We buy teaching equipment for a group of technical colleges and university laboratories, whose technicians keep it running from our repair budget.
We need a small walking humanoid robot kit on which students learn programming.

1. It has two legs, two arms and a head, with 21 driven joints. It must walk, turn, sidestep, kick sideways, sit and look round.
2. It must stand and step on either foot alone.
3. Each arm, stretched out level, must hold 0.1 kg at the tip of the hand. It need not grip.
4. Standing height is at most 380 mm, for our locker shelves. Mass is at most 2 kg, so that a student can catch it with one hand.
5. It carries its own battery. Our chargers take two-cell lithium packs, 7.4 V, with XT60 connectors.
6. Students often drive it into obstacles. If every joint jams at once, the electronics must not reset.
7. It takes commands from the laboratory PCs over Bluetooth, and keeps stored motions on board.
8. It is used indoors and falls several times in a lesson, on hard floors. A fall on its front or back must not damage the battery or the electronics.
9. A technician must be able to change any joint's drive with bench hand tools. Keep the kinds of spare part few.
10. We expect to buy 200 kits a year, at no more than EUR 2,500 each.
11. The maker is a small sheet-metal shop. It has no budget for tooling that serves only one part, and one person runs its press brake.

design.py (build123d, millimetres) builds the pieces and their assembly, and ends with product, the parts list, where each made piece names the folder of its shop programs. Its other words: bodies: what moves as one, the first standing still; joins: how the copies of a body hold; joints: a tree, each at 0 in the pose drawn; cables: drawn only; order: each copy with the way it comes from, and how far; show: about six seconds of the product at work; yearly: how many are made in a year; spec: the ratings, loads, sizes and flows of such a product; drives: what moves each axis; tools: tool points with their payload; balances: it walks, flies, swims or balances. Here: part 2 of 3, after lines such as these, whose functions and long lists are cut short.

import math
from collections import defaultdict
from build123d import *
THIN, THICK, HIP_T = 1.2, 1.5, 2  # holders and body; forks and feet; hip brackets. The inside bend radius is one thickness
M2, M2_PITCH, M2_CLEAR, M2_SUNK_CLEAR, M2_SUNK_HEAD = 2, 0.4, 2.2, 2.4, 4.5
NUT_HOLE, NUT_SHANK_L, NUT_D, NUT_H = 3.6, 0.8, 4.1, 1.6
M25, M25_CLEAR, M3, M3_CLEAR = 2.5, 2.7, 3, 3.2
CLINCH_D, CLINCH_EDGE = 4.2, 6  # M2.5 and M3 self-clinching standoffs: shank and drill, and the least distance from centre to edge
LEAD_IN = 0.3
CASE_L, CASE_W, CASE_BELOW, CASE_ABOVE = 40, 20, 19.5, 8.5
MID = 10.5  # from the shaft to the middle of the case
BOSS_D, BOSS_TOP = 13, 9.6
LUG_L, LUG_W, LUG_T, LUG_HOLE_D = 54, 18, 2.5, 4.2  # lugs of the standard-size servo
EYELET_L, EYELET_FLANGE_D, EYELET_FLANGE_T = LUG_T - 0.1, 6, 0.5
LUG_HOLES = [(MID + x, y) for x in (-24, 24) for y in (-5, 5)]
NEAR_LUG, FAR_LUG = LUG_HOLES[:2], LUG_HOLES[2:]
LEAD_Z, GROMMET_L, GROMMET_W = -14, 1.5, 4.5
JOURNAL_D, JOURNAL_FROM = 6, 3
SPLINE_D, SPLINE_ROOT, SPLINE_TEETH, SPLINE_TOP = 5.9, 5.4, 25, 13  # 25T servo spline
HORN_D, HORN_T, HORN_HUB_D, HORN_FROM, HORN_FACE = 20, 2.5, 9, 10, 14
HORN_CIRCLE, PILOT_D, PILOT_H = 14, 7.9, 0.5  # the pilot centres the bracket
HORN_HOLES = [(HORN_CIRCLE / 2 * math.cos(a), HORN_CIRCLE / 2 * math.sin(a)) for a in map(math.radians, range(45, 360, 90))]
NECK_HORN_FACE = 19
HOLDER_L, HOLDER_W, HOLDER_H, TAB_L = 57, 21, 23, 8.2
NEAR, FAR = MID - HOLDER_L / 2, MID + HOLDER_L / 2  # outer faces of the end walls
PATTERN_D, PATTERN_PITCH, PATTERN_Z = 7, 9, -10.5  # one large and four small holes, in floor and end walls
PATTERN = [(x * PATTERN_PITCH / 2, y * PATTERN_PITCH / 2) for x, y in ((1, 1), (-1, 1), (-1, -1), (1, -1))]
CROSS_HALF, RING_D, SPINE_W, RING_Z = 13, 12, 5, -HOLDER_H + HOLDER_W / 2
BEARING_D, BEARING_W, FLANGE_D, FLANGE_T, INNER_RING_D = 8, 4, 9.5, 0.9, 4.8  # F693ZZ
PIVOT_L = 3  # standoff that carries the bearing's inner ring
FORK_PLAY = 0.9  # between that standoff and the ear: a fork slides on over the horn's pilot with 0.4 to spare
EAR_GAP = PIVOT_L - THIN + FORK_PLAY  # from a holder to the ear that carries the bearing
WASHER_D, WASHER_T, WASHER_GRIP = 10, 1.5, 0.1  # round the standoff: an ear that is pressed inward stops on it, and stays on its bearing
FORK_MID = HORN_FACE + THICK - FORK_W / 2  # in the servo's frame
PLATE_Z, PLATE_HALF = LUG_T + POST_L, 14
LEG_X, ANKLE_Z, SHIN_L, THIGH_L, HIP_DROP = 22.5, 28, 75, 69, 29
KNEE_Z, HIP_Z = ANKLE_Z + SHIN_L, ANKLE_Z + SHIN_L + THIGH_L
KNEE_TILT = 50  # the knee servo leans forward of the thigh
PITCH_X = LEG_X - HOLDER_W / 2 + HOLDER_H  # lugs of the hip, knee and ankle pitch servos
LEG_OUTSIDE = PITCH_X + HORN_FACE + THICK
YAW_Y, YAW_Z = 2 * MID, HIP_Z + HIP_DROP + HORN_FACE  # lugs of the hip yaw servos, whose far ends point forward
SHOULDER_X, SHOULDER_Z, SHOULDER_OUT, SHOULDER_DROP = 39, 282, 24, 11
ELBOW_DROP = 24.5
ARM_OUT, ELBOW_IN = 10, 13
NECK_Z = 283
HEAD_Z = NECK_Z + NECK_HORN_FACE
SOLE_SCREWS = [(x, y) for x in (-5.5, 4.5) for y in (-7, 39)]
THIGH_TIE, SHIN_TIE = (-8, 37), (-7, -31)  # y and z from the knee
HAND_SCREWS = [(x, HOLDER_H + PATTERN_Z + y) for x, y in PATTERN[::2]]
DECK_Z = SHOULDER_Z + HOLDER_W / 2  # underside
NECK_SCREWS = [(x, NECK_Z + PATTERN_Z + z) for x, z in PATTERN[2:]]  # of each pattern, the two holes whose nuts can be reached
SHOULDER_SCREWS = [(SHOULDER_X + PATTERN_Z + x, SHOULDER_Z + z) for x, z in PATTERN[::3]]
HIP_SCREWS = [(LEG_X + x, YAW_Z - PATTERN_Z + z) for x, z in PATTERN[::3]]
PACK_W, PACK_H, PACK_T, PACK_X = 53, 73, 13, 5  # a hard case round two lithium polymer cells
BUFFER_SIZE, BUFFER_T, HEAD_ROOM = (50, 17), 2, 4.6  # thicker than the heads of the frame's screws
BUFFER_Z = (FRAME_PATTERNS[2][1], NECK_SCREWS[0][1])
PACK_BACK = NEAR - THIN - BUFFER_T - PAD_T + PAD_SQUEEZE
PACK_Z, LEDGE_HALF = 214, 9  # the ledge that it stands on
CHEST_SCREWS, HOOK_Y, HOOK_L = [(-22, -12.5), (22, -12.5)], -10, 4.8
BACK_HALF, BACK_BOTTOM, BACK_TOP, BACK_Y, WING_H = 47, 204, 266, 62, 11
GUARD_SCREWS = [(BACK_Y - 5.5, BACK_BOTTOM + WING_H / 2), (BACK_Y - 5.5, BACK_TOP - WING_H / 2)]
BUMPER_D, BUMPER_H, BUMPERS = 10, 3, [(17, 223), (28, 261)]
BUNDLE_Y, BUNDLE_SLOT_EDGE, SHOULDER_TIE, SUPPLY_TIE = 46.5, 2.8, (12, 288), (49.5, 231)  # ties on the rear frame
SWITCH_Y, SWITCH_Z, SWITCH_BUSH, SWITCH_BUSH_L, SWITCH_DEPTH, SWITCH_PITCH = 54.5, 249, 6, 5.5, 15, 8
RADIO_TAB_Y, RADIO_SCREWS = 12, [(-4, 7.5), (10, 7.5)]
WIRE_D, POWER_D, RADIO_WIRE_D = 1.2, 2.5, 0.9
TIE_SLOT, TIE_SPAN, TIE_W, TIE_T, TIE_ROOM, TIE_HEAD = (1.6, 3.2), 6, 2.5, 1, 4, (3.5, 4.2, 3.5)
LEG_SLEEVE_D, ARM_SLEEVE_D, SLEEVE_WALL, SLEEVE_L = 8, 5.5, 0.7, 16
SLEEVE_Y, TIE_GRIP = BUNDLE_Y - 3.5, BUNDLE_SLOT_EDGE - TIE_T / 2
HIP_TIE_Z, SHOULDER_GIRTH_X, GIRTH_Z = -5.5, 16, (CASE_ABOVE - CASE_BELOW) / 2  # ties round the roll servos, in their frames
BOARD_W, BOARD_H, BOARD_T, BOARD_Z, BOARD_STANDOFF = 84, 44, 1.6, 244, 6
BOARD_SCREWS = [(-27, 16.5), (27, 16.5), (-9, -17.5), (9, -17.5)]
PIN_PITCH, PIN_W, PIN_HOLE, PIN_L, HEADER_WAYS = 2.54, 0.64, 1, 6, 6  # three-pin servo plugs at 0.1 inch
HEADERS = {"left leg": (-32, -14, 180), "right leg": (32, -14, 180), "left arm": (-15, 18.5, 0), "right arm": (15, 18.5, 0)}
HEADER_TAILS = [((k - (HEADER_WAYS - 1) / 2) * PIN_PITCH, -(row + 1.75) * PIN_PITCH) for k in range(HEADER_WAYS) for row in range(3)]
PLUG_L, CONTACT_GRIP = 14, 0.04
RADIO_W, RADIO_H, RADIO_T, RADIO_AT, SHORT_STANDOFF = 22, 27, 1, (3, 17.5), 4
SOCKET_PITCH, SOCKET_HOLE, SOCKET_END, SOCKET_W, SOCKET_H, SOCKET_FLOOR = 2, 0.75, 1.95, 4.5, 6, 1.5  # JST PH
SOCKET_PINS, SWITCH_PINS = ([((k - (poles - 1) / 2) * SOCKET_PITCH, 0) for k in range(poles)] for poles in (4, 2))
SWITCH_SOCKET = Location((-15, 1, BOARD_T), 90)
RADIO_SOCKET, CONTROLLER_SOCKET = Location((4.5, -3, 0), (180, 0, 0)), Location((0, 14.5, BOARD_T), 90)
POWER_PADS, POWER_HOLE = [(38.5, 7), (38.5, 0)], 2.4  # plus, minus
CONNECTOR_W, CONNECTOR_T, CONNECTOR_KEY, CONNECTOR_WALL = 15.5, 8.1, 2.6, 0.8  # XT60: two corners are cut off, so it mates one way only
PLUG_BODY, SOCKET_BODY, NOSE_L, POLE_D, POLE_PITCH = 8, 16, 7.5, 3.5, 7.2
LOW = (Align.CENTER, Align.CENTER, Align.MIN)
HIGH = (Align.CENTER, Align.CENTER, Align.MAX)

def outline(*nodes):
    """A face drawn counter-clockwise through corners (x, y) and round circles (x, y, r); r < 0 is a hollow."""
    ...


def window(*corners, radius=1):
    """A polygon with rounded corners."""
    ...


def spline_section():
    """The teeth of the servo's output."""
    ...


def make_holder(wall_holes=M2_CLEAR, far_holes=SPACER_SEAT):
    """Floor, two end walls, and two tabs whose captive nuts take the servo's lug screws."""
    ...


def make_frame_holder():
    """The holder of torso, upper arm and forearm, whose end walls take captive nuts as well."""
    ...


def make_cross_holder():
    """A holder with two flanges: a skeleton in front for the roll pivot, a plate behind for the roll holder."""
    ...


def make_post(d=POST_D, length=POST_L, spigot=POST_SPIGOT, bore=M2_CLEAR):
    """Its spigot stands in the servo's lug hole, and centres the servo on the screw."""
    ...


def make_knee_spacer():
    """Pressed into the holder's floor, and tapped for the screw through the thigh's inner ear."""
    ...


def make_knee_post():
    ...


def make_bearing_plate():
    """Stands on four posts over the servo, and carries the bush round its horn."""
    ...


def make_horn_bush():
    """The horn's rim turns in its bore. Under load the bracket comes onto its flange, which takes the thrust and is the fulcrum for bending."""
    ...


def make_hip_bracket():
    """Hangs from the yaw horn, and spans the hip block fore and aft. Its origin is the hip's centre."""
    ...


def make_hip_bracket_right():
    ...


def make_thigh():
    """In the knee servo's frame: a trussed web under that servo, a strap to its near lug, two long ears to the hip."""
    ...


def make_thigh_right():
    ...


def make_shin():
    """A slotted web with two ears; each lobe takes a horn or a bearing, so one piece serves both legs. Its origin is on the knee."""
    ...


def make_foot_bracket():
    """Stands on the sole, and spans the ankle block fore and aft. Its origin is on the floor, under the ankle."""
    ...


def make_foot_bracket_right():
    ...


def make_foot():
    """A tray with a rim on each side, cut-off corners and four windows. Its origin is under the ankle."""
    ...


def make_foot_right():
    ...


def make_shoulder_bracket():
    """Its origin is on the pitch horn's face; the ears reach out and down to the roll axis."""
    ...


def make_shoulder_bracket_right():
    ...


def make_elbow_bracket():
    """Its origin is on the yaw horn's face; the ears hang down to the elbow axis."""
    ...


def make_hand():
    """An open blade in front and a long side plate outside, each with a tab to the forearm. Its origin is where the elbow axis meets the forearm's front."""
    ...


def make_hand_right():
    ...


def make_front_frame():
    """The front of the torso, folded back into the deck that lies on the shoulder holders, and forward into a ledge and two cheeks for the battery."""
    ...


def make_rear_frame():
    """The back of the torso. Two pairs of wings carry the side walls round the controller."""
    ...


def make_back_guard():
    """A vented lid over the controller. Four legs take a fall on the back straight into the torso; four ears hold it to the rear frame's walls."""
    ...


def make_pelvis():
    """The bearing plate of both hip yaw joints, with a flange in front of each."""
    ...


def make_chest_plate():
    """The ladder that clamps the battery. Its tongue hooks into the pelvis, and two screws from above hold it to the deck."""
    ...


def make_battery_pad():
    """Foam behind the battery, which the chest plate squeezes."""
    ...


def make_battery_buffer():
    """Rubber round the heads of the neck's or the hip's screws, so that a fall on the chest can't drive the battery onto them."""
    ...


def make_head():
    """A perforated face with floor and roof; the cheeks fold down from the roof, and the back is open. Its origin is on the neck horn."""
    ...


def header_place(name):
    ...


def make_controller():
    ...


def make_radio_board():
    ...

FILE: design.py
# ================================================================ bought parts
def make_servo_case():
    """Bottom, middle and top mouldings with their four screws; motor, gears, potentiometer and driver are inside."""
    near, far, lug = MID - CASE_L / 2, MID + CASE_L / 2, LUG_L / 2
    with BuildPart() as case:
        with BuildSketch(Plane.XY.offset(-CASE_BELOW)), Locations((MID, 0)):
            RectangleRounded(CASE_L, CASE_W, 1.2)
        extrude(amount=CASE_BELOW + CASE_ABOVE)
        with BuildSketch(Plane.XZ):  # the gear cover slopes down over the motor
            Polygon((far, CASE_ABOVE - 3.5), (far, CASE_ABOVE), (far - 4, CASE_ABOVE), align=None)
        extrude(amount=CASE_W / 2, both=True, mode=Mode.SUBTRACT)
        with BuildSketch(Plane.XY.offset(-CASE_BELOW + 3), Plane.XY.offset(-3)), Locations((MID, 0)):  # seams
            Rectangle(CASE_L + 1, CASE_W + 1)
            RectangleRounded(CASE_L - 0.5, CASE_W - 0.5, 1, mode=Mode.SUBTRACT)
        extrude(amount=0.3, mode=Mode.SUBTRACT)
        with BuildSketch():
            with Locations((MID, 0)):
                RectangleRounded(LUG_L, LUG_W, 1.5)
            with Locations(*LUG_HOLES):
                Circle(LUG_HOLE_D / 2, mode=Mode.SUBTRACT)
        extrude(amount=LUG_T)
        with BuildSketch(Plane.XZ):  # a rib on each lug
            Polygon((MID - lug + 1, LUG_T), (MID + lug - 1, LUG_T), (far, LUG_T + 2.5), (near, LUG_T + 2.5), align=None)
        extrude(amount=0.7, both=True)
        Cylinder(BOSS_D / 2, BOSS_TOP, align=LOW)
        with Locations((near, 0, LEAD_Z)):
            Box(2 * GROMMET_L, GROMMET_W, GROMMET_W)
        with Locations((0, 0, JOURNAL_FROM)):
            Cylinder(JOURNAL_D / 2 + 0.03, BOSS_TOP, align=LOW, mode=Mode.SUBTRACT)
        with Locations((MID, 0, -CASE_BELOW)), GridLocations(CASE_L - 5.5, CASE_W - 5.5, 2, 2):  # sunk heads of the case screws
            Cylinder(1.9, 1.5, align=LOW, mode=Mode.SUBTRACT)
            with Locations((0, 0, 0.3)):
                Cylinder(1.5, 1.2, align=LOW)
    return case.part


def make_servo_output():
    with BuildPart() as output:
        with Locations((0, 0, JOURNAL_FROM)):
            Cylinder(JOURNAL_D / 2, HORN_FROM - JOURNAL_FROM, align=LOW)
        extrude(Plane.XY.offset(HORN_FROM) * spline_section(), SPLINE_TOP - HORN_FROM)
        with Locations((0, 0, SPLINE_TOP)):
            Hole(M3 / 2, 7.5)
    return output.part


def make_horn(face=HORN_FACE):
    with BuildPart() as horn:
        with Locations((0, 0, face)):
            Cylinder(HORN_HUB_D / 2, face - HORN_FROM, align=HIGH)
            Cylinder(HORN_D / 2, HORN_T, align=HIGH)
            Cylinder(PILOT_D / 2, PILOT_H, align=LOW)
        chamfer([level.sort_by(SortBy.RADIUS)[-1] for level in horn.edges().filter_by(GeomType.CIRCLE).group_by(Axis.Z)[-2:]], LEAD_IN)
        Hole(M3_CLEAR / 2)
        extrude(Plane.XY.offset(HORN_FROM) * spline_section(), SPLINE_TOP - HORN_FROM, mode=Mode.SUBTRACT)
        with Locations(*HORN_HOLES):
            Hole(M2 / 2)
    return horn.part


def make_neck_horn():
    return make_horn(NECK_HORN_FACE)


def make_ring(bore, d, length):
    with BuildPart() as ring:
        Cylinder(d / 2, length, align=LOW)
        Hole(bore / 2)
    return ring.part


def make_outer_ring():
    """With its flange on z = 0, and its shields."""
    with BuildPart() as ring:
        Cylinder(BEARING_D / 2, BEARING_W, align=LOW)
        chamfer(ring.edges().sort_by(Axis.Z)[-1], 0.3)
        Cylinder(FLANGE_D / 2, FLANGE_T, align=LOW)
        Hole(INNER_RING_D / 2 + 0.03)
        with Locations((0, 0, 0), (0, 0, BEARING_W)):
            Hole(BEARING_D / 2 - 0.7, 0.3)
    return ring.part


def make_screw(d, length, head_d, head_h, crown_d):
    """A pan or button head screw with its recess."""
    with BuildPart() as screw:
        with BuildSketch(Plane.XZ):
            with BuildLine():
                rim = (head_d / 2, head_h * (0.4 if crown_d > d else 0.15))
                Polyline((crown_d / 2, head_h), (0, head_h), (0, -length), (0.38 * d, -length), (d / 2, 0.12 * d - length), (d / 2, 0), (head_d / 2, 0), rim)
                RadiusArc(rim, (crown_d / 2, head_h), -head_h * (0.7 if crown_d > d else 1.5))
            make_face()
        revolve(axis=Axis.Z)
        with BuildSketch(Plane.XY.offset(head_h)):
            if crown_d > d:
                Rectangle(d, d / 4)
                Rectangle(d / 4, d)
            else:
                RegularPolygon(d / 3, 6, major_radius=False)
        extrude(amount=-0.6 * head_h, mode=Mode.SUBTRACT)
    return screw.part


def make_sunk_screw(length):
    with BuildPart() as screw:
        Cylinder(M2 / 2, length, align=HIGH)
        Cone(M2 / 2, M2_SUNK_HEAD / 2 - 0.01, 1.24, align=HIGH)
        with BuildSketch():
            RegularPolygon(0.65, 6, major_radius=False)
        extrude(amount=-0.9, mode=Mode.SUBTRACT)
    return screw.part


def make_nut():  # the sheet's metal flows into a groove over its shank
    """Its body stands on z = 0, and its shank is in the sheet."""
    with BuildPart() as nut:
        Cylinder(NUT_D / 2, NUT_H, align=LOW)
        Cylinder(NUT_HOLE / 2, NUT_SHANK_L, align=HIGH)
        Hole(M2 / 2)
    return nut.part


def make_eyelet():
    """Pushed into a lug hole: it centres the servo on the screw, and its flange carries the screw's head."""
    with BuildPart() as eyelet:
        Cylinder(EYELET_FLANGE_D / 2, EYELET_FLANGE_T, align=LOW)
        Cylinder(LUG_HOLE_D / 2, EYELET_L, align=HIGH)
        chamfer(eyelet.edges().sort_by(Axis.Z)[0], LEAD_IN)
        Hole(M2_CLEAR / 2)
    return eyelet.part


def make_bumper():
    with BuildPart() as bumper:
        Cone(BUMPER_D / 2 - 0.8, BUMPER_D / 2, BUMPER_H, align=HIGH)
    return bumper.part


def make_servo_header():
    """Three rows of right-angled pins. The plugs come from +y and stop on y = 0."""
    with BuildPart() as header:
        Box(HEADER_WAYS * PIN_PITCH, PIN_PITCH, 3 * PIN_PITCH, align=(Align.CENTER, Align.MAX, Align.MIN))
        for k, (x, y) in enumerate(HEADER_TAILS):
            z, w = (k % 3 + 0.5) * PIN_PITCH, PIN_W / 2
            pin = outline((PIN_L, z - w), (PIN_L, z + w), (y - w, z + w), (y - w, -3), (y + w, -3), (y + w, z - w))
            extrude(Plane.YZ.offset(x) * pin, w, both=True)
    return header.part


def make_servo_plug():
    """The open header doesn't key it; put on the wrong way round it does no harm, as plus is the middle pole."""
    with BuildPart() as plug:
        Box(PIN_PITCH - 0.1, PLUG_L, 3 * PIN_PITCH - 0.1, align=(Align.CENTER, Align.MIN, Align.CENTER))
        chamfer(plug.edges().filter_by(Axis.Y).group_by(Axis.X)[0], 0.5)
        with BuildSketch(Plane.XZ), GridLocations(0, PIN_PITCH, 1, 3):
            Rectangle(PIN_W - CONTACT_GRIP, PIN_W)
        extrude(amount=-PIN_L - 1, mode=Mode.SUBTRACT)
    return plug.part


def make_battery():
    with BuildPart() as pack:
        with BuildSketch(Plane.YZ):
            RectangleRounded(PACK_T, PACK_H, 4)
        extrude(amount=PACK_W / 2, both=True)
        fillet(pack.faces().filter_by(Axis.X).edges(), 1)
    return pack.part


def connector_section(inset=0):
    """Square at the plus pole, and with both corners cut off at the minus pole."""
    x, y, key = CONNECTOR_W / 2 - inset, CONNECTOR_T / 2 - inset, CONNECTOR_KEY - 0.6 * inset
    return window((-x, -y), (x - key, -y), (x, key - y), (x, y - key), (x - key, y), (-x, y), radius=0.5)


def make_battery_plug():
    """The battery's half: its live contacts lie sunk in a nose, and are held by their spring."""
    with BuildPart() as plug:
        extrude(connector_section(), PLUG_BODY, dir=(0, 0, -1))
        extrude(connector_section(CONNECTOR_WALL + 0.1), NOSE_L, dir=(0, 0, 1))
        with GridLocations(POLE_PITCH, 0, 2, 1):
            Cylinder((POLE_D - CONTACT_GRIP) / 2, NOSE_L, align=LOW, mode=Mode.SUBTRACT)
    return plug.part


def make_battery_socket():
    """The robot's half: two pins in a shroud."""
    with BuildPart() as socket:
        extrude(connector_section(), SOCKET_BODY, dir=(0, 0, 1))
        extrude(connector_section(CONNECTOR_WALL), NOSE_L + 0.5, dir=(0, 0, 1), mode=Mode.SUBTRACT)
        with Locations((0, 0, 1.5)), GridLocations(POLE_PITCH, 0, 2, 1):
            Cylinder(POLE_D / 2, NOSE_L, align=LOW)
    return socket.part


def make_socket(pins):
    length = 2 * (pins[-1][0] + SOCKET_END)
    with BuildPart() as socket:
        Box(length, SOCKET_W, SOCKET_H, align=LOW)
        with Locations((0, 0, SOCKET_FLOOR)):
            Box(length - 1, SOCKET_W - 1, SOCKET_H, align=LOW, mode=Mode.SUBTRACT)
            with Locations((0, SOCKET_W / 2)):  # keyway
                Box(len(pins), 2, SOCKET_H, align=LOW, mode=Mode.SUBTRACT)
        with Locations(*pins):
            Box(0.5, 0.5, 3, align=HIGH)
    return socket.part


def make_plug(pins):
    length = 2 * (pins[-1][0] + SOCKET_END)
    with BuildPart() as plug, Locations((0, 0, SOCKET_FLOOR)):
        Box(length - 1 + CONTACT_GRIP, SOCKET_W - 1, SOCKET_H, align=LOW)
        with Locations((0, SOCKET_W / 2 - 0.5)):
            Box(len(pins) - 0.2, 1, SOCKET_H, align=LOW)
    return plug.part


def make_switch():
    """The panel lies on z = 0, round its threaded bush."""
    with BuildPart() as switch:
        Box(13, 8, 10, align=HIGH)
        Cylinder(SWITCH_BUSH / 2, SWITCH_BUSH_L, align=LOW)
        with Locations((0, 0, -10)), GridLocations(SWITCH_PITCH, 0, 2, 1):
            Box(2, 0.8, SWITCH_DEPTH - 10, align=HIGH)
        with Locations(Location((0, 0, SWITCH_BUSH_L - 1), (0, -14, 0))):
            Cone(1.1, 1.5, 6.5, align=LOW)
    return switch.part


def make_switch_nut():
    with BuildPart() as nut:
        with BuildSketch():
            RegularPolygon(5, 6, major_radius=False)
            Circle(SWITCH_BUSH / 2, mode=Mode.SUBTRACT)
        extrude(amount=3)
    return nut.part


def make_cable_tie(room=TIE_ROOM, width=TIE_SPAN - TIE_T, sheet=THICK):
    """Closed round the sheet, which lies under z = 0, and round the leads above it."""
    with BuildPart() as tie:
        with BuildSketch(Plane.XZ), Locations((0, (room - sheet) / 2)):
            RectangleRounded(width + 2 * TIE_T, room + sheet + 2 * TIE_T, 1.2)
            RectangleRounded(width, room + sheet, 0.2, mode=Mode.SUBTRACT)
        extrude(amount=TIE_W / 2, both=True)
        with Locations((width / 2 + 0.5 + TIE_HEAD[0] / 2, 0, room - 0.75)):
            Box(*TIE_HEAD)
    return tie.part


def make_band(nodes, head):
    """A tie drawn tight round corners and circles, with its head at the place given."""
    with BuildPart() as tie:
        extrude(outline(*((x, y, r + TIE_T) for x, y, r in nodes)), TIE_W / 2, both=True)
        with Locations(head), Locations(Rot(90, 0, 0)):
            Box(*TIE_HEAD)
        extrude(outline(*nodes), TIE_HEAD[1], both=True, mode=Mode.SUBTRACT)
    return tie.part


def make_sleeve_tie(d):
    """Through the slot in a wall, and round the sleeve that lies on the wall's edge."""
    return make_band([(-THIN / 2, -TIE_GRIP, 0), (THIN / 2, -TIE_GRIP, 0), (0, d / 2, d / 2)], ((d + TIE_HEAD[0]) / 2, d / 2))


def make_servo_tie(length, bundle_w, bundle_t):
    """Round a servo's case, and round the leads that lie on its +y side."""
    x, y = length / 2, CASE_W / 2
    corners = [(x, -y), (x, y), (bundle_w / 2, y + bundle_t), (-bundle_w / 2, y + bundle_t), (-x, y), (-x, -y)]
    return make_band([(*corner, 0) for corner in corners], (x + TIE_HEAD[0] / 2, y - TIE_HEAD[2] / 2))


def make_sleeve(d):
    with BuildPart() as sleeve:
        Cylinder(d / 2, SLEEVE_L)
        Hole(d / 2 - SLEEVE_WALL)
    return sleeve.part


# ================================================================ where each copy sits, and the order of assembly
X, Y, Z = Vector(1, 0, 0), Vector(0, 1, 0), Vector(0, 0, 1)
SIDES = {"left": 1, "right": -1}
FLIP = Rot(180, 0, 0)
places, bodies = defaultdict(list), defaultdict(list, torso=[])
joins, joints, drives, axes = [], [], [], {}
# peak is the stall torque at 7.4 V, and rated about a third of it. On one foot the hip roll carries 0.44 N m (0.56 in a side kick) and
# the knee 0.74 N m at 85 degrees, so they have the strong servo; a level arm with its payload asks 0.33 N m, so the shoulders have the leg servo
SERVOS = {"Strong": dict(rated=0.75, peak=2.1, speed=375), "Leg": dict(rated=0.35, peak=0.98, speed=500), "Arm": dict(rated=0.22, peak=0.63, speed=430)}
VOLTS, STALL_AMPS = 7.4, {"Strong": 2.6, "Leg": 1.6, "Arm": 1}


def frame(origin, z, x):
    return Plane(origin, x, z).location


def spot(at, x=0, y=0, z=0):
    return (at * Pos(x, y, z)).position


def way(at, x=0, y=0, z=1):
    return spot(at, x, y, z) - at.position


def listed(vector):
    return [round(v, 4) for v in vector]


def place(piece, at, body):
    """Adds a copy to a body, and gives its name."""
    places[piece].append(at)
    bodies[body].append(name := f"{piece}-{len(places[piece])}")
    return name


def put(copies, source=None, travel=40, first=None):
    """They come from source; first is a short move that leads from their place to that way."""
    if first:
        return {"put": copies, "path": [listed(first), listed(source * travel)]}
    return {"put": copies} | ({"from": listed(source), "travel": travel} if source else {})


def group(name, steps, source=None, travel=80, first=None):
    """Steps that are done aside, and the step that brings the result in."""
    return [{"group": name, "steps": steps}, put([f"@{name}"], source, travel, first)]


def screws(piece, at, holes, body):
    """Screws whose heads bear on the plane at, and which come down its z."""
    return put([place(piece, at * Pos(x, y), body) for x, y in holes], way(at), 25)


def nuts(at, holes, sheet, body, side=None):
    """Clinched into a sheet whose face is the plane at; inside a holder they come in from the side."""
    copies = [place("Clinch nut", at * Pos(x, y), body) for x, y in holes]
    joins.extend([copy, sheet, "press"] for copy in copies)
    return put(copies, side, 30, way(at) * 2) if side else put(copies, way(at), 8)


def flipped(holes):
    """The same holes, seen from the sheet's other face."""
    return [(x, -y) for x, y in holes]


def standoffs(piece, at, holes, sheet, body):
    """Clinched into a sheet whose far face is the plane at."""
    copies = [place(piece, at * Pos(x, y), body) for x, y in holes]
    joins.extend([copy, sheet, "press"] for copy in copies)  # the sheet's metal flows into a groove under the head
    return put(copies, -way(at), 8)


class Joint:
    """One axis. The servo sits on the first link and its horn on the second, or the other way round if it rides along."""

    def __init__(self, name, kind, at, links, positive, reach, rides=False, square_to=None, after=None):
        self.name, self.kind, self.at = name, kind, at
        self.case_link, self.horn_link = links[::-1] if rides else links
        self.horn_at = frame(at.position, way(at), square_to) if square_to else at
        hinge = {"name": name, "type": "hinge", "on": links[0], "moves": links[1], "at": listed(at.position), "axis": listed(positive), "range": list(reach)}
        joints.append(hinge | ({"after": after} if after else {}))
        axes[name] = self

    def holder(self, piece="Servo holder", turned=False):
        """With the four nuts under its tabs."""
        self.held_by = place(piece, self.at * (Location((2 * MID, 0, 0), 180) if turned else Location()), self.case_link)
        return [put([self.held_by]), self.nuts(self.at * Pos(Z=-THIN) * FLIP, LUG_HOLES)]

    def nuts(self, at, holes):
        """Inside its holder."""
        return nuts(at, holes, self.held_by, self.case_link, way(self.at, 0, 1, 0))

    def pivot(self, floor=None, sheet=None):
        """The standoff opposite the horn, in the holder's floor or in a flange whose outer face is given, and the washer that is pushed onto it."""
        self.floor = floor or self.at * Pos(Z=-HOLDER_H) * FLIP
        clinched = standoffs("Pivot standoff", self.floor * Pos(Z=-THIN), [(0, 0)], sheet or self.held_by, self.case_link)
        joins.append([washer := place("Pivot washer", self.floor, self.case_link), *clinched["put"], "press"])
        return [clinched, put([washer], way(self.floor), 8)]

    def servo(self, lugs=LUG_HOLES, horn=True):
        """Each lug hole that takes no post or strap has an eyelet under its screw."""
        self.case = place(f"{self.kind} servo", self.at, self.case_link)
        unit = [self.case, place(f"{self.kind} servo output", self.horn_at, self.horn_link)]
        drives.append({"joint": self.name, "by": unit, **SERVOS[self.kind]})
        fixing = [self.posts("Lug eyelet", lugs), self.lug_screws("Screw M2x6", LUG_T + EYELET_FLANGE_T, lugs)] if lugs else []
        return [put(unit, way(self.at)), *fixing, *([self.horn()] if horn else [])]

    def lug_screws(self, piece, height, lugs=LUG_HOLES):
        """Through whatever stands on the lugs, up to height, into the nuts of the holder's tabs."""
        return screws(piece, self.at * Pos(Z=height), lugs, self.case_link)

    def horn(self, piece="Horn"):
        return put([place(piece, self.horn_at, self.horn_link)], way(self.at), 15)

    def posts(self, piece="Post", lugs=LUG_HOLES):
        return put([place(piece, self.at * Pos(x, y, LUG_T), self.case_link) for x, y in lugs], way(self.at), 20)

    def bush(self, plate):
        joins.append([bush := place("Horn bush", self.at * Pos(Z=PLATE_Z), self.case_link), plate, "press"])
        return put([bush], way(self.at), 10)

    def support(self, plate):
        """The screws through plate and posts, and the bush, whose flange covers two of them."""
        return [self.lug_screws("Sunk screw M2x16", PLATE_Z + THICK), self.bush(plate)]

    def supported_servo(self):
        """The servo of a one-sided joint, with posts, plate and bush round its horn."""
        plate = place("Bearing plate", self.at * Pos(Z=PLATE_Z), self.case_link)
        return [*self.servo(lugs=()), self.posts(), put([plate], way(self.at), 20), *self.support(plate)]

    def fasten(self, sheet=THICK, face=HORN_FACE, centre="Screw M3x6"):
        """Four screws into the horn, and the centre screw."""
        return [screws("Screw M2x4", self.horn_at * Pos(Z=face + sheet), HORN_HOLES, self.horn_link), screws(centre, self.horn_at * Pos(Z=face + PILOT_H), [(0, 0)], self.horn_link)]

    def off_pilot(self):
        """The move that lifts a fork off the horn's pilot, halfway through its play."""
        return way(self.at) * (PILOT_H + FORK_PLAY) / 2

    def close(self, sheet=THICK):
        """Both ears of a fork. The bearing goes in from outside, flange last, and its screw clamps only the inner ring."""
        seat = self.floor * Pos(Z=PIVOT_L - THIN + BEARING_W)
        rings = [place("Bearing outer ring", seat * FLIP, self.horn_link), place("Bearing inner ring", seat * FLIP, self.case_link)]
        return [*self.fasten(sheet), put(rings, way(seat), 10), screws("Pivot screw", seat, [(0, 0)], self.case_link)]


def cross_block(pitch, roll):
    """Hip or ankle: the roll holder is screwed behind the cross holder, so that the two axes meet."""
    steps = pitch.holder("Cross holder", turned=way(pitch.at, 0, 1, 0).Y < 0)
    front, floor = frame(spot(roll.at, z=-HOLDER_H - 2 * CROSS_HALF), -Y, X), roll.at * Pos(MID, 0, THIN - HOLDER_H)
    steps += [nuts(floor * Pos(Z=-2 * THIN) * FLIP, PATTERN, pitch.held_by, roll.case_link, way(pitch.at)), *pitch.pivot(), *roll.pivot(front, pitch.held_by)]
    return [*steps, *group(f"{roll.name} holder", roll.holder(), Y), screws("Screw M2x4", floor, PATTERN, roll.case_link), *pitch.servo(), *roll.servo()]


def room_for(side):
    """What must move first for a leg to go through its whole roll or yaw: the arm beside it goes up, and the other leg out."""
    return {f"{side} shoulder roll": 80} | {f"{other} hip roll": 20 for other in SIDES if other != side}


def leg(side, yaw):
    """Built aside from the hip block down, and then hung in the hip bracket."""
    s = SIDES[side]
    hip, block, thigh, shin, ankle, foot = (f"{side} {link}" for link in ("hip", "hip block", "thigh", "shin", "ankle block", "foot"))
    pitch_at = lambda z, along: frame((s * PITCH_X, 0, z), s * X, along)
    roll_at = lambda z, along: frame((s * LEG_X, CROSS_HALF + HOLDER_H, z), Y, along)
    hip_roll = Joint(f"{side} hip roll", "Strong", roll_at(HIP_Z, -Z), (hip, block), -s * Y, (-10, 60), rides=True, after=room_for(side))
    hip_pitch = Joint(f"{side} hip pitch", "Leg", pitch_at(HIP_Z, -Z), (block, thigh), -X, (-30, 100))
    knee = Joint(f"{side} knee", "Strong", pitch_at(KNEE_Z, Z.rotate(Axis.X, KNEE_TILT)), (thigh, shin), X, (0, 130), square_to=Z)
    ankle_pitch = Joint(f"{side} ankle pitch", "Leg", pitch_at(ANKLE_Z, Z), (shin, ankle), -X, (-60, 50), rides=True)
    ankle_roll = Joint(f"{side} ankle roll", "Leg", roll_at(ANKLE_Z, Z), (ankle, foot), -s * Y, (-30, 30), after=room_for(side))

    steps = group(block, cross_block(hip_pitch, hip_roll))
    plain, strapped = NEAR_LUG[::s]
    knee_servo = [*knee.holder(), *knee.pivot()]
    spacers = [place("Knee spacer", knee.floor * Pos(x, y), thigh) for x, y in FAR_LUG]
    joins.extend([spacer, knee.held_by, "press"] for spacer in spacers)
    knee_servo += [put(spacers, way(knee.floor), 8), *knee.servo([plain]), knee.posts("Knee post", FAR_LUG)]
    steps += group(thigh, [
        put([place(f"Thigh {side}", knee.at, thigh)]), *group(f"{side} knee servo", knee_servo, way(knee.at, 0, -s, 0)),
        knee.lug_screws("Screw M2x8", LUG_T + THICK, [strapped]), knee.lug_screws("Screw M2x20", HORN_FACE + THICK, FAR_LUG),
        screws("Screw M2x6", knee.floor * Pos(Z=EAR_GAP + THICK), FAR_LUG, thigh)], -Z, first=hip_pitch.off_pilot()) + hip_pitch.close()

    ankle_block = cross_block(ankle_pitch, ankle_roll)
    steps += [put([place("Shin", Pos(s * (PITCH_X + FORK_MID), 0, KNEE_Z), shin)], -Z, 80, knee.off_pilot()), *knee.close()]
    steps += group(ankle, ankle_block, -Z, first=-ankle_pitch.off_pilot()) + ankle_pitch.close()

    floor, sole = Pos(s * LEG_X, 0, 0), [(s * x, y) for x, y in SOLE_SCREWS]
    fork = place(f"Foot bracket {side}", floor, foot)
    steps += group(foot, [put([fork]), nuts(floor * Pos(Z=2 * THICK), sole, fork, foot), put([place(f"Foot {side}", floor, foot)], -Z),
                          screws("Sunk screw M2x5", floor * FLIP, flipped(sole), foot)], -Z, first=ankle_roll.off_pilot()) + ankle_roll.close()

    fork = place(f"Hip bracket {side}", Pos(s * LEG_X, 0, HIP_Z), hip)
    return [put([fork], -Z), *yaw.fasten(HIP_T), *group(f"{side} leg", steps, -Z, first=-hip_roll.off_pilot()), *hip_roll.close(HIP_T)]


def arm_frames(s):
    """On the shoulder roll axis, on the yaw horn and on the elbow axis, each with z up the limb."""
    upper = Pos(s * (SHOULDER_X + HORN_FACE + SHOULDER_OUT), 0, SHOULDER_Z - SHOULDER_DROP) * Rot(Y=-s * ARM_OUT)
    twist = upper * Pos(0, PATTERN_Z - FORK_MID - MID, -FAR - HOLDER_H - HORN_FACE)
    return upper, twist, twist * Pos(Z=-ELBOW_DROP) * Rot(Y=s * ELBOW_IN)


def arm(side, pitch):
    """Built aside from the upper arm down, and then hung in the shoulder bracket."""
    s = SIDES[side]
    shoulder, upper_arm, elbow_fork, forearm = (f"{side} {link}" for link in ("shoulder", "upper arm", "elbow fork", "forearm"))
    upper, twist, lower = arm_frames(s)
    hanging, down = frame((0, -FORK_MID, 0), Y, -Z), -way(twist)
    roll = Joint(f"{side} shoulder roll", "Leg", upper * hanging, (shoulder, upper_arm), -s * Y, (-ARM_OUT, 160 - ARM_OUT), rides=True, square_to=Z)
    yaw = Joint(f"{side} arm yaw", "Arm", twist * frame((0, 0, HORN_FACE), -Z, Y), (upper_arm, elbow_fork), s * down, (-90, 90))
    elbow = Joint(f"{side} elbow", "Arm", lower * hanging, (elbow_fork, forearm), s * Y, (-90 - ELBOW_IN, 90 - ELBOW_IN), rides=True, square_to=down, after={roll.name: 45})

    floor = yaw.at * Pos(MID, 0, THIN - HOLDER_H)
    steps = [*roll.holder("Frame holder"), roll.nuts(floor * Pos(Z=-2 * THIN) * FLIP, PATTERN), *roll.pivot(), *group(f"{yaw.name} holder", yaw.holder(), down),
             screws("Screw M2x4", floor, PATTERN, upper_arm), *roll.servo(), *yaw.supported_servo()]
    front, wrist = lower * Pos(Y=-FORK_MID - HOLDER_H), [(s * x, y) for x, y in HAND_SCREWS]
    stayed, plain = FAR_LUG[::s]
    hand = [*elbow.holder("Frame holder"), elbow.nuts(front * Pos(Z=THIN - FAR), wrist), *elbow.pivot(), *elbow.servo([*NEAR_LUG, plain]),
            put([place(f"Hand {side}", front, forearm)], -way(lower)), screws("Screw M2x4", front * Pos(Z=-FAR - THICK) * FLIP, flipped(wrist), forearm),
            elbow.lug_screws("Screw M2x8", LUG_T + THICK, [stayed])]
    steps += [put([place("Elbow bracket", twist, elbow_fork)], down), *yaw.fasten()]
    steps += group(forearm, hand, down, first=-elbow.off_pilot()) + elbow.close()

    fork = place(f"Shoulder bracket {side}", Pos(s * (SHOULDER_X + HORN_FACE), 0, SHOULDER_Z), shoulder)
    return [put([fork], s * X), *pitch.fasten(), *group(f"{side} arm", steps, s * X, first=-roll.off_pilot()), *roll.close()]


def wall(y, face, holes):
    """The upright plane at y that looks along face, and where holes given by x and z lie in it."""
    return frame((0, y, 0), face * Y, -face * X), [(-face * x, z) for x, z in holes]


def torso(neck, shoulders, hips):
    """Five servos in their holders, between the two frames. The hip servos, their posts and the pelvis go in from below, with the torso upside down."""
    holes = {neck: NECK_SCREWS} | {joint: [(s * x, z) for x, z in left] for pair, left in ((shoulders, SHOULDER_SCREWS), (hips, HIP_SCREWS)) for s, joint in zip((1, -1), pair)}
    held = lambda joint: [*joint.holder("Frame holder"), joint.nuts(*wall(NEAR + THIN, 1, holes[joint])), joint.nuts(*wall(FAR - THIN, -1, holes[joint]))]
    fixed = lambda joint, y, face: screws("Screw M2x4", *wall(y, face, holes[joint]), "torso")
    front = place("Front frame", Location(), "torso")
    steps = [put([front]), nuts(Pos(Z=DECK_Z) * FLIP, flipped(CHEST_SCREWS), front, "torso"),
             *group("neck servo", [*held(neck), *neck.servo(horn=False)], -Z), fixed(neck, NEAR - THIN, -1)]
    for joint in shoulders:
        steps += [*group(f"{joint.name} servo", [*held(joint), *joint.supported_servo()], -Z), fixed(joint, NEAR - THIN, -1)]
    for joint in hips:
        steps += [*group(f"{joint.name} holder", held(joint), Y), fixed(joint, NEAR - THIN, -1), *joint.servo(lugs=()), joint.posts()]
    pelvis, rear = place("Pelvis", Location(), "torso"), place("Rear frame", Location(), "torso")
    steps += [put([pelvis], -Z), *(step for joint in hips for step in joint.support(pelvis))]
    back = [put([rear]), standoffs("Board standoff", frame((0, FAR, BOARD_Z), Y, -X), BOARD_SCREWS, rear, "torso")]
    back += [nuts(frame((s * (BACK_HALF - THIN), 0, 0), -s * X, -s * Y), [(-s * y, z) for y, z in GUARD_SCREWS], rear, "torso") for s in (1, -1)]
    return [*steps, *group("rear frame", back, Y), *(fixed(joint, FAR + THIN, 1) for joint in holes)]


RADIO_PLACE = frame((RADIO_AT[0], RADIO_TAB_Y - THIN + SHORT_STANDOFF + RADIO_T, HEAD_Z + RADIO_AT[1]), -Y, X)
BOARD_PLACE = frame((0, FAR + BOARD_STANDOFF, BOARD_Z), Y, -X)
CONNECTOR_PLACE = Pos(-41, -28, 238) * Rot(Y=-16) * Rot(Z=90)
SWITCH_PLACE = frame((BACK_HALF - THIN, SWITCH_Y, SWITCH_Z), X, Z)
CHANNELS = {  # what is plugged into each header, column after column
    "left leg": ["left ankle roll", "left ankle pitch", "left knee", "left hip pitch", "left hip roll", "left hip yaw"][::-1],
    "right leg": ["right ankle roll", "right ankle pitch", "right knee", "right hip pitch", "right hip roll", "right hip yaw"],
    "left arm": ["left shoulder pitch", "left elbow", "left arm yaw", "left shoulder roll", None, "neck"],
    "right arm": [None, None, "right shoulder roll", "right arm yaw", "right elbow", "right shoulder pitch"],
}
PLUGS = {joint: BOARD_PLACE * header_place(header) * Pos(HEADER_TAILS[3 * k][0], 0, 1.5 * PIN_PITCH) for header, row in CHANNELS.items() for k, joint in enumerate(row) if joint}


def plug_in(piece, at, socket, body, source):
    joins.append([plug := place(piece, at, body), socket, "press"])  # held by its contact springs, and made to be pulled
    return put([plug], source, 10)


def head(neck):
    box, radio, socket = place("Head", Pos(Z=HEAD_Z), "head"), place("Radio board", RADIO_PLACE, "head"), place("Radio socket", RADIO_PLACE * RADIO_SOCKET, "head")
    joins.append([socket, radio, "solder"])
    tab, holes = frame((0, RADIO_TAB_Y - THIN, HEAD_Z), Y, -X), [(-x, z) for x, z in RADIO_SCREWS]
    return [neck.horn("Neck horn"), *group("head box", [put([box]), standoffs("Short standoff", tab, holes, box, "head")], Z), *neck.fasten(THIN, NECK_HORN_FACE, "Screw M3x12"),
            *group("radio", [put([radio]), put([socket], Y, 10)], Y), screws("Screw M2.5x5", tab * Pos(Z=SHORT_STANDOFF + RADIO_T), holes, "head"),
            plug_in("Radio plug", RADIO_PLACE * RADIO_SOCKET, socket, "head", Y)]


def battery():
    """It stands on the ledge, between the cheeks, and stays there when the chest plate, which presses it into its pads, is off."""
    steps = []
    for z in BUFFER_Z:
        buffer, pad = (place(piece, frame((0, NEAR - THIN - depth, z), -Y, X), "torso") for piece, depth in (("Battery buffer", 0), ("Battery pad", BUFFER_T)))
        joins.extend([[buffer, "Front frame-1", "glue"], [pad, buffer, "glue"]])
        steps += [put([buffer], -Y), put([pad], -Y)]
    pack, chest = place("Battery", Pos(PACK_X, PACK_BACK - PACK_T / 2, PACK_Z + PACK_H / 2), "torso"), place("Chest plate", Location(), "torso")
    return [*steps, put([pack], -Y), put([chest], -Y, first=Z * (HOOK_L - THIN + 0.2)), screws("Screw M2x4", Pos(Z=DECK_Z + 2 * THIN), CHEST_SCREWS, "torso")]

def ties():
    """On each thigh and shin, round the roll servos of hips and shoulders, and on the rear frame, where sleeves keep the leads off its edges."""
    copies, sleeves = [place("Cable tie", frame((THIN - BACK_HALF, *SUPPLY_TIE), X, -Z), "torso")], []
    for side, s in SIDES.items():
        copies += [place("Cable tie", frame((s * LEG_OUTSIDE, y, KNEE_Z + z), s * X, Y), f"{side} {link}") for (y, z), link in ((THIGH_TIE, "thigh"), (SHIN_TIE, "shin"))]
        copies += [place("Cable tie", frame((s * SHOULDER_TIE[0], FAR + THIN, SHOULDER_TIE[1]), Y, s * X), "torso")]
        for limb, seat in (("Hip", Pos(MID, 0, HIP_TIE_Z)), ("Shoulder", Pos(SHOULDER_GIRTH_X, 0, GIRTH_Z) * Rot(Y=-90))):
            joint = axes[f"{side} {limb.lower()} roll"]
            copies += [place(f"{limb} tie", joint.at * seat * Rot(X=90 + 90 * s), joint.case_link)]
            joins.append([copies[-1], joint.case, "tie"])
        for limb, d, edge, out in (("Leg", LEG_SLEEVE_D, BACK_BOTTOM, -1), ("Arm", ARM_SLEEVE_D, BACK_TOP, 1)):
            x = s * (BACK_HALF - THIN / 2)
            sleeves += [place(f"{limb} sleeve", frame((x, SLEEVE_Y, edge + out * d / 2), Y, X), "torso")]
            copies += [place(f"{limb} sleeve tie", frame((x, BUNDLE_Y, edge), s * Y, -s * out * X), "torso")]  # its head points away from the limb's bracket
            joins.extend([copies[-1], held, "tie"] for held in (sleeves[-1], "Rear frame-1"))
    return [{"put": sleeves, "in_place": "wound"}, {"put": copies, "in_place": "tied"}]


def electrics():
    """Controller and switch; then the leads are plugged in and tied, the guard goes on, and last the battery is connected."""
    board = place("Controller", BOARD_PLACE, "torso")
    headers = {name: place("Servo header", BOARD_PLACE * header_place(name), "torso") for name in HEADERS}
    ports = {name: (at, place(f"{name} socket", at, "torso")) for name, at in (("Radio", BOARD_PLACE * CONTROLLER_SOCKET), ("Switch", BOARD_PLACE * SWITCH_SOCKET))}
    sockets = [*headers.values(), *(socket for _, socket in ports.values())]
    joins.extend([socket, board, "solder"] for socket in sockets)
    steps = [*group("controller", [put([board]), put(sockets, Y, 15)], Y), screws("Screw M2.5x5", BOARD_PLACE * Pos(Z=BOARD_T), BOARD_SCREWS, "torso"),
             {"put": [place("Switch", SWITCH_PLACE, "torso")], "path": [listed(-11 * X), listed(20 * Y)]}, put([place("Switch nut", SWITCH_PLACE * Pos(Z=THIN), "torso")], X, 15)]
    steps += [plug_in("Servo plug", PLUGS[joint], headers[name], "torso", way(PLUGS[joint], 0, 1, 0)) for name, row in CHANNELS.items() for joint in filter(None, row)]
    steps += [plug_in(f"{name} plug", at, socket, "torso", Y) for name, (at, socket) in ports.items()]
    guard = place("Back guard", Location(), "torso")
    bumpers = [place("Bumper", frame((s * x, BACK_Y + THIN, z), -Y, X), "torso") for s in (1, -1) for x, z in BUMPERS]
    joins.extend([bumper, guard, "glue"] for bumper in bumpers)
    steps += [*ties(), put([guard], Y), put(bumpers, Y, 10)]
    steps += [screws("Screw M2x4", frame((s * (BACK_HALF + THIN), 0, 0), s * X, s * Y), [(s * y, z) for y, z in GUARD_SCREWS], "torso") for s in (1, -1)]
    socket = place("Battery socket", CONNECTOR_PLACE, "torso")  # the connector hangs on its leads
    return steps + group("battery connector", [put([socket]), plug_in("Battery plug", CONNECTOR_PLACE, socket, "torso", -way(CONNECTOR_PLACE))], -Y)


def robot():
    neck = Joint("neck", "Arm", frame((0, 0, NECK_Z), Z, Y), ("torso", "head"), Z, (-80, 80))
    shoulders = [Joint(f"{side} shoulder pitch", "Leg", frame((s * SHOULDER_X, 0, SHOULDER_Z), s * X, Y), ("torso", f"{side} shoulder"), -X, (-90, 90)) for side, s in SIDES.items()]
    hips = [Joint(f"{side} hip yaw", "Leg", frame((s * LEG_X, YAW_Y, YAW_Z), -Z, -Y), ("torso", f"{side} hip"), s * Z, (-10, 45), after=room_for(side)) for side, s in SIDES.items()]
    steps = torso(neck, shoulders, hips) + battery() + head(neck)
    for side, pitch, yaw in zip(SIDES, shoulders, hips):
        steps += leg(side, yaw) + arm(side, pitch)
    return steps + electrics()


order = robot()

# ================================================================ cables
# Supply: the 7.4 V lithium polymer pack, 52 A, with its own protector -> keyed XT60 connector, 60 A -> 2.5 mm2 PTFE leads -> 40 A fuse on the
# controller -> two MOSFETs. The toggle carries only their gate current; when it is off, every drive and the logic are dead.
# Servo rail, 7.4 V: the middle pin of each header column, behind a resettable fuse of its own; plugs and wires bear 3 A.
# At stall the 4 strong servos take 2.6 A each, the 12 leg servos 1.6 A and the 5 arm servos 1 A: 34.6 A together, 39.3 A on a full pack,
# and 12.3 A at their rated torques. Pack, protector, leads and fuse have about 36 milliohms, so the rail stays over 5.6 V when all stall.
# Logic rail, 3.3 V 0.1 A: from the controller's regulator, which needs 4.8 V on the servo rail, for its processor and memory and for the radio in the head.
# Each servo holds its own driver and potentiometer, and has one lead to the header that CHANNELS names; there are no brakes.
# A lead is fixed only at its ends and in its ties, and hangs free between them; its other points ride on the nearest link
BROWN, RED, ORANGE, BLACK = "#4a2a1c plastic", "#b8321f plastic", "#d9742c plastic", "black plastic"  # ground, supply, signal


def ribbon(d, finishes, stops, spread=None, first=None):
    """Wires side by side. A stop is (body, point, the way across the ribbon), with its heading where that is given; spread and first are the pitches of the plugs at its last and first."""
    points = [Vector(stop[1]) for stop in stops]
    ways = [(b - a).normalized() for a, b in zip(points, points[1:])]
    runs, last = [[] for _ in finishes], None
    for k, (body, _, side, *given) in reversed(list(enumerate(stops))):
        heading = (given[0] if given else ways[max(k - 1, 0)] + ways[min(k, len(ways) - 1)]).normalized()
        side = (side - heading * side.dot(heading)).normalized()
        pitch, last = (spread or d, side) if last is None else (first if first and k == 0 else d, side * math.copysign(1, side.dot(last)))
        for n, run in enumerate(runs):
            run.insert(0, [body, listed(points[k] + last * pitch * (n - (len(runs) - 1) / 2)), listed(heading)])
    return [{"d": d, "finish": finish, "through": run} for finish, run in zip(finishes, runs)]


def stacked(lane, stops):
    """The stops of one ribbon in a stack, whose middle ribbon is lane 0. Each stop has its heading."""
    return [(body, Vector(point) + heading.cross(flat).normalized() * lane * WIRE_D, flat, heading) for body, point, flat, heading in stops]


def handed(s, stops):
    """Stops that are drawn for the left side, on the side s."""
    return [(body, *(Vector(s * x, y, z) for x, y, z in vectors)) for body, *vectors in stops]


def sleeved(z):
    """The two ends of the sleeve at that height."""
    return [("torso", (BACK_HALF - THIN / 2, SLEEVE_Y + end * SLEEVE_L / 2, z), -X, Y) for end in (-1, 1)]


def servo_lead(name, toward, stops, way_out="side"):
    """From the servo's grommet out of the holder's open side, along the stops, and into its plug."""
    at, link, plug = axes[name].at, axes[name].case_link, PLUGS[name]
    s, root, gap = math.copysign(1, way(at, 0, 1, 0).dot(toward)), MID - CASE_L / 2 - GROMMET_L, LUG_HOLES[0][0]
    along, out, up, on_case = way(at, 1, 0, 0), way(at, 0, s, 0), way(at), (CASE_W + WIRE_D) / 2
    ways_out = {
        "side": [((gap, HOLDER_W / 2 - 1, LEAD_Z), up, out)],
        "flange": [((gap + 0.5, 7.5, LEAD_Z + 3), along), ((gap + 0.5, CROSS_HALF - 1.25, -1.5), along, up)],  # between the cross holder's tab and the roll holder's floor
        "case": [((gap, 6.5, LEAD_Z), up, out), ((gap + 4.5, on_case + 0.3, LEAD_Z), up, along), ((SHOULDER_GIRTH_X - TIE_W, on_case, GIRTH_Z), up, along),
                 ((SHOULDER_GIRTH_X + 1, on_case, GIRTH_Z), up, along)],  # flat along the case, and through the tie round it
    }
    start = [(link, spot(at, root, 0, LEAD_Z), up, way(at, -1, 1.5 * s, 0)), *((link, spot(at, x, s * y, z), *rest) for (x, y, z), *rest in ways_out[way_out])]
    return ribbon(WIRE_D, (BROWN, RED, ORANGE), [*start, *stops, ("torso", spot(plug, y=PLUG_L), way(plug), way(plug, 0, -1, 0))], PIN_PITCH)


def leg_leads(side):
    """Down the outside of the leg, tied to thigh and shin, with a bow at each joint. At the hip all five are tied close to the roll axis,
    under the bracket's web, and from there a free loop, which takes roll and yaw, leads to the sleeve."""
    s = SIDES[side]
    hip, block, thigh, shin, ankle = (f"{side} {link}" for link in ("hip", "hip block", "thigh", "shin", "ankle block"))
    at = lambda link, x, y, z, flat=Y, *heading: (link, (x, y, z), flat, *heading)
    tied = lambda link, tie, lane: at(link, LEG_OUTSIDE + (lane + 0.6) * WIRE_D, tie[0], KNEE_Z + tie[1], Y, Z)
    grip = [at(block, LEG_X + CASE_W / 2 + 1.5 * WIRE_D, CROSS_HALF + HOLDER_H + HIP_TIE_Z + end * TIE_W / 2, HIP_Z - MID, X, Y) for end in (-1, 1)]
    loop = [at(block, 42, 39.5, 162.5, -Y, X), at(hip, 55, 33, 173, -X, X + 2 * Z - 2 * Y), at(hip, 57, 22, 187, -X, Z), at("torso", 49, 26, 198, -X, Y + Z / 2 - X / 2)]
    waist = lambda lane: [*stacked(lane, [*grip, *loop, *sleeved(BACK_BOTTOM - LEG_SLEEVE_D / 2)]), at("torso", 39.5 + lane / 2, 58.5, 202 + 1.5 * lane, Y, Z * (0.8 + lane / 5) - X)]
    bow = [at(thigh, 58, -7, 162, X, Z), at(thigh, 61, 2, 176, X, Y), at(block, 53, 17, 167, X + Y, Y - X - Z), at(block, 40, 22, 161, X + Y, Y - X)]
    upper = lambda lane: [tied(thigh, THIGH_TIE, lane), *stacked(lane - 1, bow), *waist(lane)]
    lower = lambda lane: [at(shin, 54 + lane, 3 * lane + 9, 52, X), tied(shin, SHIN_TIE, lane), at(shin, 57 + 1.5 * lane, 2 * lane - 1, 94, X), at(thigh, 56 + lane, 2 * lane - 2, 118, X), *upper(lane + 1)]
    routes = {
        "ankle roll": (s * X, [at(ankle, 47, 25, 16), at(ankle, 56, 29, 31, X), *lower(1)], "side"),
        "ankle pitch": (Y, [at(ankle, 45, 17, 15.5, Z), at(ankle, 53, 24, 30, X), *lower(0)], "flange"),
        "knee": (Y + Z, [at(thigh, 29, 17, 113, Y - Z), at(thigh, 44, 10, 118), at(thigh, 52.5, 0, 126), *upper(0)], "side"),
        "hip pitch": (Y, [at(block, 41, 13, 180, Y), at(block, 38, 17, 168, X), *waist(-1)], "flange"),
        "hip roll": (s * X, [at(block, 38.5, 21.5, 180), at(block, 36, 22, 170, X), *waist(-2)], "side"),
        "hip yaw": (-s * X, [at("torso", 5, 35, 222), at("torso", 5, 40, 213), at("torso", 12, 47, 207.5), at("torso", 21, 50, 207.5)], "side"),
    }
    return [wire for joint, (toward, stops, way_out) in routes.items() for wire in servo_lead(f"{side} {joint}", toward, handed(s, stops), way_out)]


def arm_leads(side):
    """The roll servo's lead keeps out of the fork: it runs down the outside of the case, round behind the horn's ear, and arches over the shoulder.
    Two pass under the shoulder, with a bight behind the arm, and the elbow's hangs in a loop."""
    s = SIDES[side]
    shoulder, upper_arm, fork = (f"{side} {link}" for link in ("shoulder", "upper arm", "elbow fork"))
    at = lambda link, x, y, z, flat=Y, *heading: (link, (x, y, z), flat, *heading)
    bight = lambda lane: [at(upper_arm, 67.5 - lane, 4, 232 + lane, X), at(upper_arm, 69 - lane, 17, 222, X), at(upper_arm, 71 - lane, 30, 209 + 1.5 * lane, X), at(upper_arm, 70 - lane, 39 - 1.5 * lane, 221, X)]
    under = lambda lane: [*bight(lane), at("torso", 60, 33 - 1.5 * lane, 246, X), at("torso", 50, 27.5 - lane, 261 + lane, X), *stacked(lane - 0.5, sleeved(BACK_TOP + ARM_SLEEVE_D / 2)),
                          at("torso", 43 - 2 * lane, 58, 276, X, Z - X / 2), at("torso", 36 - 2 * lane, 54, 287 - 2 * lane), at("torso", 23 + lane, 50, 289 - 2 * lane)]
    routes = {
        "elbow": (-s * X, [at(fork, 78, -22, 178), at(fork, 72.5, -19, 167.5, Y), at(fork, 65.5, -13, 175, Y), at(upper_arm, 69, -11, 195, X), at(upper_arm, 71.5, -7, 216, X), *under(1)], "side"),
        "arm yaw": (-s * X, [at(upper_arm, 70, -22, 222, Z), at(upper_arm, 69.5, -9, 226, Z), *under(0)], "side"),
        "shoulder roll": (s * X, [at(upper_arm, 92.7, 10, 246.5, Z, Y), at(upper_arm, 86, 28, 248, Z), at(shoulder, 75, 42, 264, X), at(shoulder, 66, 36, 290, X), at("torso", 51, 27, 306, Z),
                                  at("torso", 36, 33, 307, Z), at("torso", 28, 52, 304, Z), at("torso", 18, 55, 304, Z), at("torso", 13, 43, 299, X),
                                  at("torso", SHOULDER_TIE[0], FAR + THIN + WIRE_D, SHOULDER_TIE[1], X, -Z)], "case"),
        "shoulder pitch": (-Z, [at("torso", 28, -7, 265.5, X), at("torso", 36, 12, 268, Z), at("torso", 37, 36, 268.5, X), at("torso", 35.5, 46, 273, Y), at("torso", 32, 50, 283), at("torso", 25, 50, 285)], "side"),
    }
    return [wire for joint, (toward, stops, way_out) in routes.items() for wire in servo_lead(f"{side} {joint}", toward, handed(s, stops), way_out)]


def torso_leads():
    """The neck servo, the radio, and the supply from the battery to the controller."""
    at = lambda x, y, z, flat=Y, *heading: ("torso", (x, y, z), flat, *heading)
    neck = servo_lead("neck", X, [at(14.2, -8.5, 269, Z, Y), at(13.5, 12, 275, Z), at(14, 21, 294), at(8, 35, 300, X), at(6.5, 49, 289)])
    top = SOCKET_FLOOR + SOCKET_H
    radio = ribbon(RADIO_WIRE_D, (RED, BLACK, ORANGE, BROWN), [  # its slack hangs under the guard
        ("head", spot(RADIO_PLACE * RADIO_SOCKET, z=top), X, Y), ("head", (8, 32, 312), X), at(2, 42, 305, X), at(-3, 55, 295, X), at(-12, 59, 275, X), at(-22, 59, 245), at(-17, 59, 232), at(-10, 59, 239),
        at(-6, 59.5, 251, Y + Z), at(*spot(BOARD_PLACE * CONTROLLER_SOCKET, z=top), Z, -Y)], SOCKET_PITCH, first=SOCKET_PITCH)
    up, pole = way(CONNECTOR_PLACE), lambda s, z: spot(CONNECTOR_PLACE, s * POLE_PITCH / 2, 0, z)
    terminal = lambda s: spot(SWITCH_PLACE, s * SWITCH_PITCH / 2, 0, -SWITCH_DEPTH)
    plus, minus = (spot(BOARD_PLACE, x, y, BOARD_T) for x, y in POWER_PADS)
    side = PACK_X - PACK_W / 2

    def soldered(lane, pad):
        """From the tie on the wall, in a half circle down onto the pad."""
        tie = Vector(THIN - BACK_HALF + POWER_D / 2 + 0.1, SUPPLY_TIE[0] + TIE_W / 2, SUPPLY_TIE[1] + lane * POWER_D / 2)
        span = Vector(pad.X, tie.Y, pad.Z) - tie
        return [at(*tie, Z, Y), at(*(tie + span / 2 + Y * span.length / 2), X, span), at(*(tie + span), Z, -Y), at(*pad, Z, -Y)]

    supply = [
        (RED, [at(side, -32, 220, Y, -X), at(*pole(-1, -PLUG_BODY), Y, up)]),
        (BLACK, [at(side, -28, 220, Y, -X), at(*pole(1, -PLUG_BODY), Y, up)]),
        (RED, [at(*pole(-1, SOCKET_BODY), Y, up), at(-47.5, -31, 269.5, Y, Z), at(-57, -30, 279, Y, -X), at(-66.5, -29, 269.5, Y, -Z), at(-58, -22, 255), at(-48, -8, 249, Z), at(-44.4, 30, 235, Z), *soldered(1, plus)]),
        (BLACK, [at(*pole(1, SOCKET_BODY), Y, up), at(-47.5, -14.5, 263, X, Y), at(-46, -2, 254, X), at(-43, 12, 239, Z), at(-44.4, 32, 230, Z), *soldered(-1, minus)]),
    ]
    gate = [[at(*spot(BOARD_PLACE * SWITCH_SOCKET, x, 0, top), Z, Y), at(20.5, 58.5, 246 + 2 * x, Z), at(*terminal(math.copysign(1, x)), Z, X)] for x, _ in SWITCH_PINS]
    return [*neck, *radio, *(wire for finish, stops in supply for wire in ribbon(POWER_D, [finish], stops)), *(wire for stops in gate for wire in ribbon(RADIO_WIRE_D, [BLACK], stops))]


cables = [wire for side in SIDES for wire in leg_leads(side) + arm_leads(side)] + torso_leads()

if __name__ == "__main__":

    def copies(piece, shape):
        return [at * shape for at in places[piece]]

    servo_case, servo_output = make_servo_case(), make_servo_output()
    assembly = Compound(children=[
        *copies("Front frame", make_front_frame()),  # Front frame
        *copies("Rear frame", make_rear_frame()),  # Rear frame
        *copies("Pelvis", make_pelvis()),  # Pelvis
        *copies("Chest plate", make_chest_plate()),  # Chest plate
        *copies("Back guard", make_back_guard()),  # Back guard
        *copies("Head", make_head()),  # Head
        *copies("Servo holder", make_holder()),  # Servo holder
        *copies("Frame holder", make_frame_holder()),  # Frame holder
        *copies("Cross holder", make_cross_holder()),  # Cross holder
        *copies("Bearing plate", make_bearing_plate()),  # Bearing plate
        *copies("Post", make_post()),  # Post
        *copies("Horn bush", make_horn_bush()),  # Horn bush
        *copies("Knee spacer", make_knee_spacer()),  # Knee spacer
        *copies("Knee post", make_knee_post()),  # Knee post
        *copies("Shoulder bracket left", make_shoulder_bracket()),  # Shoulder bracket left
        *copies("Shoulder bracket right", make_shoulder_bracket_right()),  # Shoulder bracket right
        *copies("Hand left", make_hand()),  # Hand left
        *copies("Hand right", make_hand_right()),  # Hand right
        *copies("Hip bracket left", make_hip_bracket()),  # Hip bracket left
        *copies("Hip bracket right", make_hip_bracket_right()),  # Hip bracket right
        *copies("Thigh left", make_thigh()),  # Thigh left
        *copies("Thigh right", make_thigh_right()),  # Thigh right
        *copies("Foot bracket left", make_foot_bracket()),  # Foot bracket left
        *copies("Foot bracket right", make_foot_bracket_right()),  # Foot bracket right
        *copies("Foot left", make_foot()),  # Foot left
        *copies("Foot right", make_foot_right()),  # Foot right
        *copies("Elbow bracket", make_elbow_bracket()),  # Elbow bracket
        *copies("Shin", make_shin()),  # Shin
        *copies("Battery pad", make_battery_pad()),  # Battery pad
        *copies("Battery buffer", make_battery_buffer()),  # Battery buffer
        *copies("Controller", make_controller()),  # Controller
        *copies("Radio board", make_radio_board()),  # Radio board
        *copies("Strong servo", servo_case),  # Strong servo
        *copies("Strong servo output", servo_output),  # Strong servo output
        *copies("Leg servo", servo_case),  # Leg servo
        *copies("Leg servo output", servo_output),  # Leg servo output
        *copies("Arm servo", servo_case),  # Arm servo
        *copies("Arm servo output", servo_output),  # Arm servo output
        *copies("Horn", make_horn()),  # Horn
        *copies("Neck horn", make_neck_horn()),  # Neck horn
        *copies("Bearing outer ring", make_outer_ring()),  # Bearing outer ring
        *copies("Bearing inner ring", make_ring(M3, INNER_RING_D, BEARING_W)),  # Bearing inner ring
        *copies("Pivot standoff", make_ring(M3, CLINCH_D, PIVOT_L)),  # Pivot standoff
        *copies("Pivot washer", make_ring(CLINCH_D - WASHER_GRIP, WASHER_D, WASHER_T)),  # Pivot washer
        *copies("Board standoff", make_ring(M25, CLINCH_D, BOARD_STANDOFF)),  # Board standoff
        *copies("Short standoff", make_ring(M25, CLINCH_D, SHORT_STANDOFF)),  # Short standoff
        *copies("Pivot screw", make_screw(M3, 8, 5.7, 1.65, 2.6)),  # Pivot screw
        *copies("Screw M2x4", make_screw(M2, 4, 4, 1.6, 2.4)),  # Screw M2x4
        *copies("Screw M2x6", make_screw(M2, 6, 4, 1.6, 2.4)),  # Screw M2x6
        *copies("Screw M2x8", make_screw(M2, 8, 4, 1.6, 2.4)),  # Screw M2x8
        *copies("Screw M2x20", make_screw(M2, 20, 4, 1.6, 2.4)),  # Screw M2x20
        *copies("Screw M2.5x5", make_screw(M25, 5, 5, 2.1, 2.9)),  # Screw M2.5x5
        *copies("Screw M3x6", make_screw(M3, 6, 5.6, 2.4, 3.3)),  # Screw M3x6
        *copies("Screw M3x12", make_screw(M3, 12, 5.6, 2.4, 3.3)),  # Screw M3x12
        *copies("Sunk screw M2x5", make_sunk_screw(5)),  # Sunk screw M2x5
        *copies("Sunk screw M2x16", make_sunk_screw(16)),  # Sunk screw M2x16
        *copies("Clinch nut", make_nut()),  # Clinch nut
        *copies("Lug eyelet", make_eyelet()),  # Lug eyelet
        *copies("Bumper", make_bumper()),  # Bumper
        *copies("Servo header", make_servo_header()),  # Servo header
        *copies("Servo plug", make_servo_plug()),  # Servo plug
        *copies("Radio socket", make_socket(SOCKET_PINS)),  # Radio socket
        *copies("Radio plug", make_plug(SOCKET_PINS)),  # Radio plug
        *copies("Switch socket", make_socket(SWITCH_PINS)),  # Switch socket
        *copies("Switch plug", make_plug(SWITCH_PINS)),  # Switch plug
        *copies("Switch", make_switch()),  # Switch
        *copies("Switch nut", make_switch_nut()),  # Switch nut
        *copies("Cable tie", make_cable_tie()),  # Cable tie
        *copies("Hip tie", make_servo_tie(CASE_L, 5 * WIRE_D, 3 * WIRE_D)),  # Hip tie
        *copies("Shoulder tie", make_servo_tie(CASE_ABOVE + CASE_BELOW, 3 * WIRE_D, WIRE_D)),  # Shoulder tie
        *copies("Leg sleeve tie", make_sleeve_tie(LEG_SLEEVE_D)),  # Leg sleeve tie
        *copies("Arm sleeve tie", make_sleeve_tie(ARM_SLEEVE_D)),  # Arm sleeve tie
        *copies("Leg sleeve", make_sleeve(LEG_SLEEVE_D)),  # Leg sleeve
        *copies("Arm sleeve", make_sleeve(ARM_SLEEVE_D)),  # Arm sleeve
        *copies("Battery", make_battery()),  # Battery
        *copies("Battery plug", make_battery_plug()),  # Battery plug
        *copies("Battery socket", make_battery_socket()),  # Battery socket
    ])

SHEET_PIECES = ["Front frame", "Rear frame", "Pelvis", "Chest plate", "Back guard", "Head", "Servo holder", "Frame holder", "Cross holder", "Bearing plate", "Elbow bracket", "Shin",
                *(f"{piece} {side}" for piece in ("Shoulder bracket", "Hand", "Hip bracket", "Thigh", "Foot bracket", "Foot") for side in SIDES)]
